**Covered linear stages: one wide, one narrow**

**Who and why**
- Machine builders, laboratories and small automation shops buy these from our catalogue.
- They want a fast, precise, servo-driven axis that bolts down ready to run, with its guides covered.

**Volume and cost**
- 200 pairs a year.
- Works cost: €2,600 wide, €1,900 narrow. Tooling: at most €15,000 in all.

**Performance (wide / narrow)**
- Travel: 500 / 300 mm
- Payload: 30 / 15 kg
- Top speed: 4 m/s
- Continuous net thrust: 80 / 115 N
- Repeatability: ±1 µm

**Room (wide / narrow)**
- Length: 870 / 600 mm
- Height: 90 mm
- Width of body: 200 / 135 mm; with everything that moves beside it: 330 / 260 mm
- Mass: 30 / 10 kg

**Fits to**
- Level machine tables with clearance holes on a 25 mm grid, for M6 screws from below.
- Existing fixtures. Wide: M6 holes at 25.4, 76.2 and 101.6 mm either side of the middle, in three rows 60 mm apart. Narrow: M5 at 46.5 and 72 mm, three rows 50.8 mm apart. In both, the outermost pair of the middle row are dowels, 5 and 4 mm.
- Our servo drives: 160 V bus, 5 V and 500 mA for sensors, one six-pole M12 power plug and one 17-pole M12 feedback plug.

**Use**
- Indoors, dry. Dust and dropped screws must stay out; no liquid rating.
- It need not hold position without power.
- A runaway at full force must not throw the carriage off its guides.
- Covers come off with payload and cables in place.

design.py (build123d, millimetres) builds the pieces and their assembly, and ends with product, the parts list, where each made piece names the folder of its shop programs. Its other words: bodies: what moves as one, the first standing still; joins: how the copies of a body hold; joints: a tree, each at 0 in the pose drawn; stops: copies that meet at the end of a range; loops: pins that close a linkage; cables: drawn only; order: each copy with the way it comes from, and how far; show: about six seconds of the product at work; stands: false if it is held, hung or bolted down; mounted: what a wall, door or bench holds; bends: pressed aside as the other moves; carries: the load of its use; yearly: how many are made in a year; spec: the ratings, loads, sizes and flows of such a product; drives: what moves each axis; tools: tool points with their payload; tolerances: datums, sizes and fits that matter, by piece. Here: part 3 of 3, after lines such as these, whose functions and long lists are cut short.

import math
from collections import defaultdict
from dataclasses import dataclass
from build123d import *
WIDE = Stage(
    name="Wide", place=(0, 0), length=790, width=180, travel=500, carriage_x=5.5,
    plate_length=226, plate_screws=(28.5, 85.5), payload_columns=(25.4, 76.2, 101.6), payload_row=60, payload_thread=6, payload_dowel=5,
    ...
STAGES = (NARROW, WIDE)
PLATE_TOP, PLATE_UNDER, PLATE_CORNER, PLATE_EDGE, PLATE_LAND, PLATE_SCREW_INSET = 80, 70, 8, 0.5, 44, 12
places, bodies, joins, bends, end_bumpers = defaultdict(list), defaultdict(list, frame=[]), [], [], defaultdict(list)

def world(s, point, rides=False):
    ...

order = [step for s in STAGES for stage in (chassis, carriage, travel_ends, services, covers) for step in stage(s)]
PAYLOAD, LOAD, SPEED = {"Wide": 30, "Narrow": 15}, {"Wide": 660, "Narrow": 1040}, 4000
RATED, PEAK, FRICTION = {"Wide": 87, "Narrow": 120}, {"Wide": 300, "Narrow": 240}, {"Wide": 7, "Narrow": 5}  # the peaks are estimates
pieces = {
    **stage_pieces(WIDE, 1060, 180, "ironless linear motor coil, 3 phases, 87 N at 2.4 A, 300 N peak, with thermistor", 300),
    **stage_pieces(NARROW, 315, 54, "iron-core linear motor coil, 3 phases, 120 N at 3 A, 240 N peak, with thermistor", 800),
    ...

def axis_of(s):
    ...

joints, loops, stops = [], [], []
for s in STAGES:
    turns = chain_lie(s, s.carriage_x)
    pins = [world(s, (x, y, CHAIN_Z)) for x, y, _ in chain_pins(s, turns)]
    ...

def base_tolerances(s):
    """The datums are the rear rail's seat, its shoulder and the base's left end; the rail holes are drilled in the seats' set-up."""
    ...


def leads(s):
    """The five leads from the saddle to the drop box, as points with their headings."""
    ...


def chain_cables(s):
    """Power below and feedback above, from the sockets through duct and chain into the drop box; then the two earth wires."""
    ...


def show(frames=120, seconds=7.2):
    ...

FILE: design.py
product = {
    "name": "Linear motor stages, wide and narrow",
    "yearly": 200,
    "pieces": pieces,
    "bodies": dict(bodies),
    "joins": joins,
    "joints": joints,
    "loops": loops,
    "stops": stops,
    "bends": bends,
    "drives": [{"joint": axis_of(s), "by": [stator, f"{s.name} coil-1"], "rated": RATED[s.name], "peak": PEAK[s.name], "speed": SPEED, "brake": False}
               for s, stator in zip(STAGES, ("Track plate-1", "Yoke half-1"))],
    "tools": [{"on": f"{s.name} carriage plate-1", "at": world(s, (0, 0, PLATE_TOP), True), "payload_kg": PAYLOAD[s.name]} for s in STAGES],
    "carries": [{"on": [f"{s.name} carriage plate-1"], "newtons": LOAD[s.name]} for s in STAGES],
    # Each stage has its own servo drive, in a cabinet outside, with the fuses and current limits of both rails.
    # The emergency stop, a limit switch or an encoder fault brakes at peak force; two channels then take the torque off (stop category 1).
    # Without power the drive shorts the phases. The host machine guards carriage, arm and chain.
    # Motor rail: 160 V bus, 3 phases; wide 2.4 A (8.3 A peak), narrow 3 A (6.5 A peak).
    #   Power socket, power cable, motor plug, motor lead, coil: three phases, earth, and two cores from the thermistor to the drive's trip input.
    #   The motor lead's contacts go into their plug once the lead is laid.
    # Sensor rail: 5 V, 500 mA from the drive. Loads: read head 150 mA, its three terminated pairs 75,
    #   Hall board 20, limit switches 22; 267 in all. Feedback socket, feedback cable, interface board J5; from there
    #   J1 Hall board (three commutation inputs, 120 degrees apart), J3 and J4 limit switches (two limit inputs),
    #   J2 read head (A, B and index as screened RS-422 pairs from head to drive, which trips when a pair goes open).
    # Earth: power socket to the base's lug, and on through the power cable and motor plug to the carriage's lug and the coil.
    #   Masked from anodising: all threads, countersinks and lug seats, the saddle's counterbores, and the insides of the caps' lips.
    #   Base, M6 screws, end blocks (not anodised); from them the strips and caps that they clamp, and the cover by its sunk screws.
    #   Carriage lug, box, arm by its sunk screws, plate by its countersinks or toothed washers, saddle by its threads.
    "cables": [cable for s in STAGES for cable in (*leads(s), *chain_cables(s))],
    "tolerances": {"Wide base": base_tolerances(WIDE)},
    "order": order,
    "show": list(show()),
    "stands": False,  # bolted down level: a carriage has no brake
    "mounted": [f"{s.name} base-1" for s in STAGES],
    "spec": {
        "grams": 25300 + 9000,
        "volts": 160,
        "work": [{"drive": axis_of(s), "by": "motor", "out": axis_of(s), "travel": s.travel,
                  "newtons": RATED[s.name] - FRICTION[s.name], "rated": RATED[s.name]} for s in STAGES],
    },
}
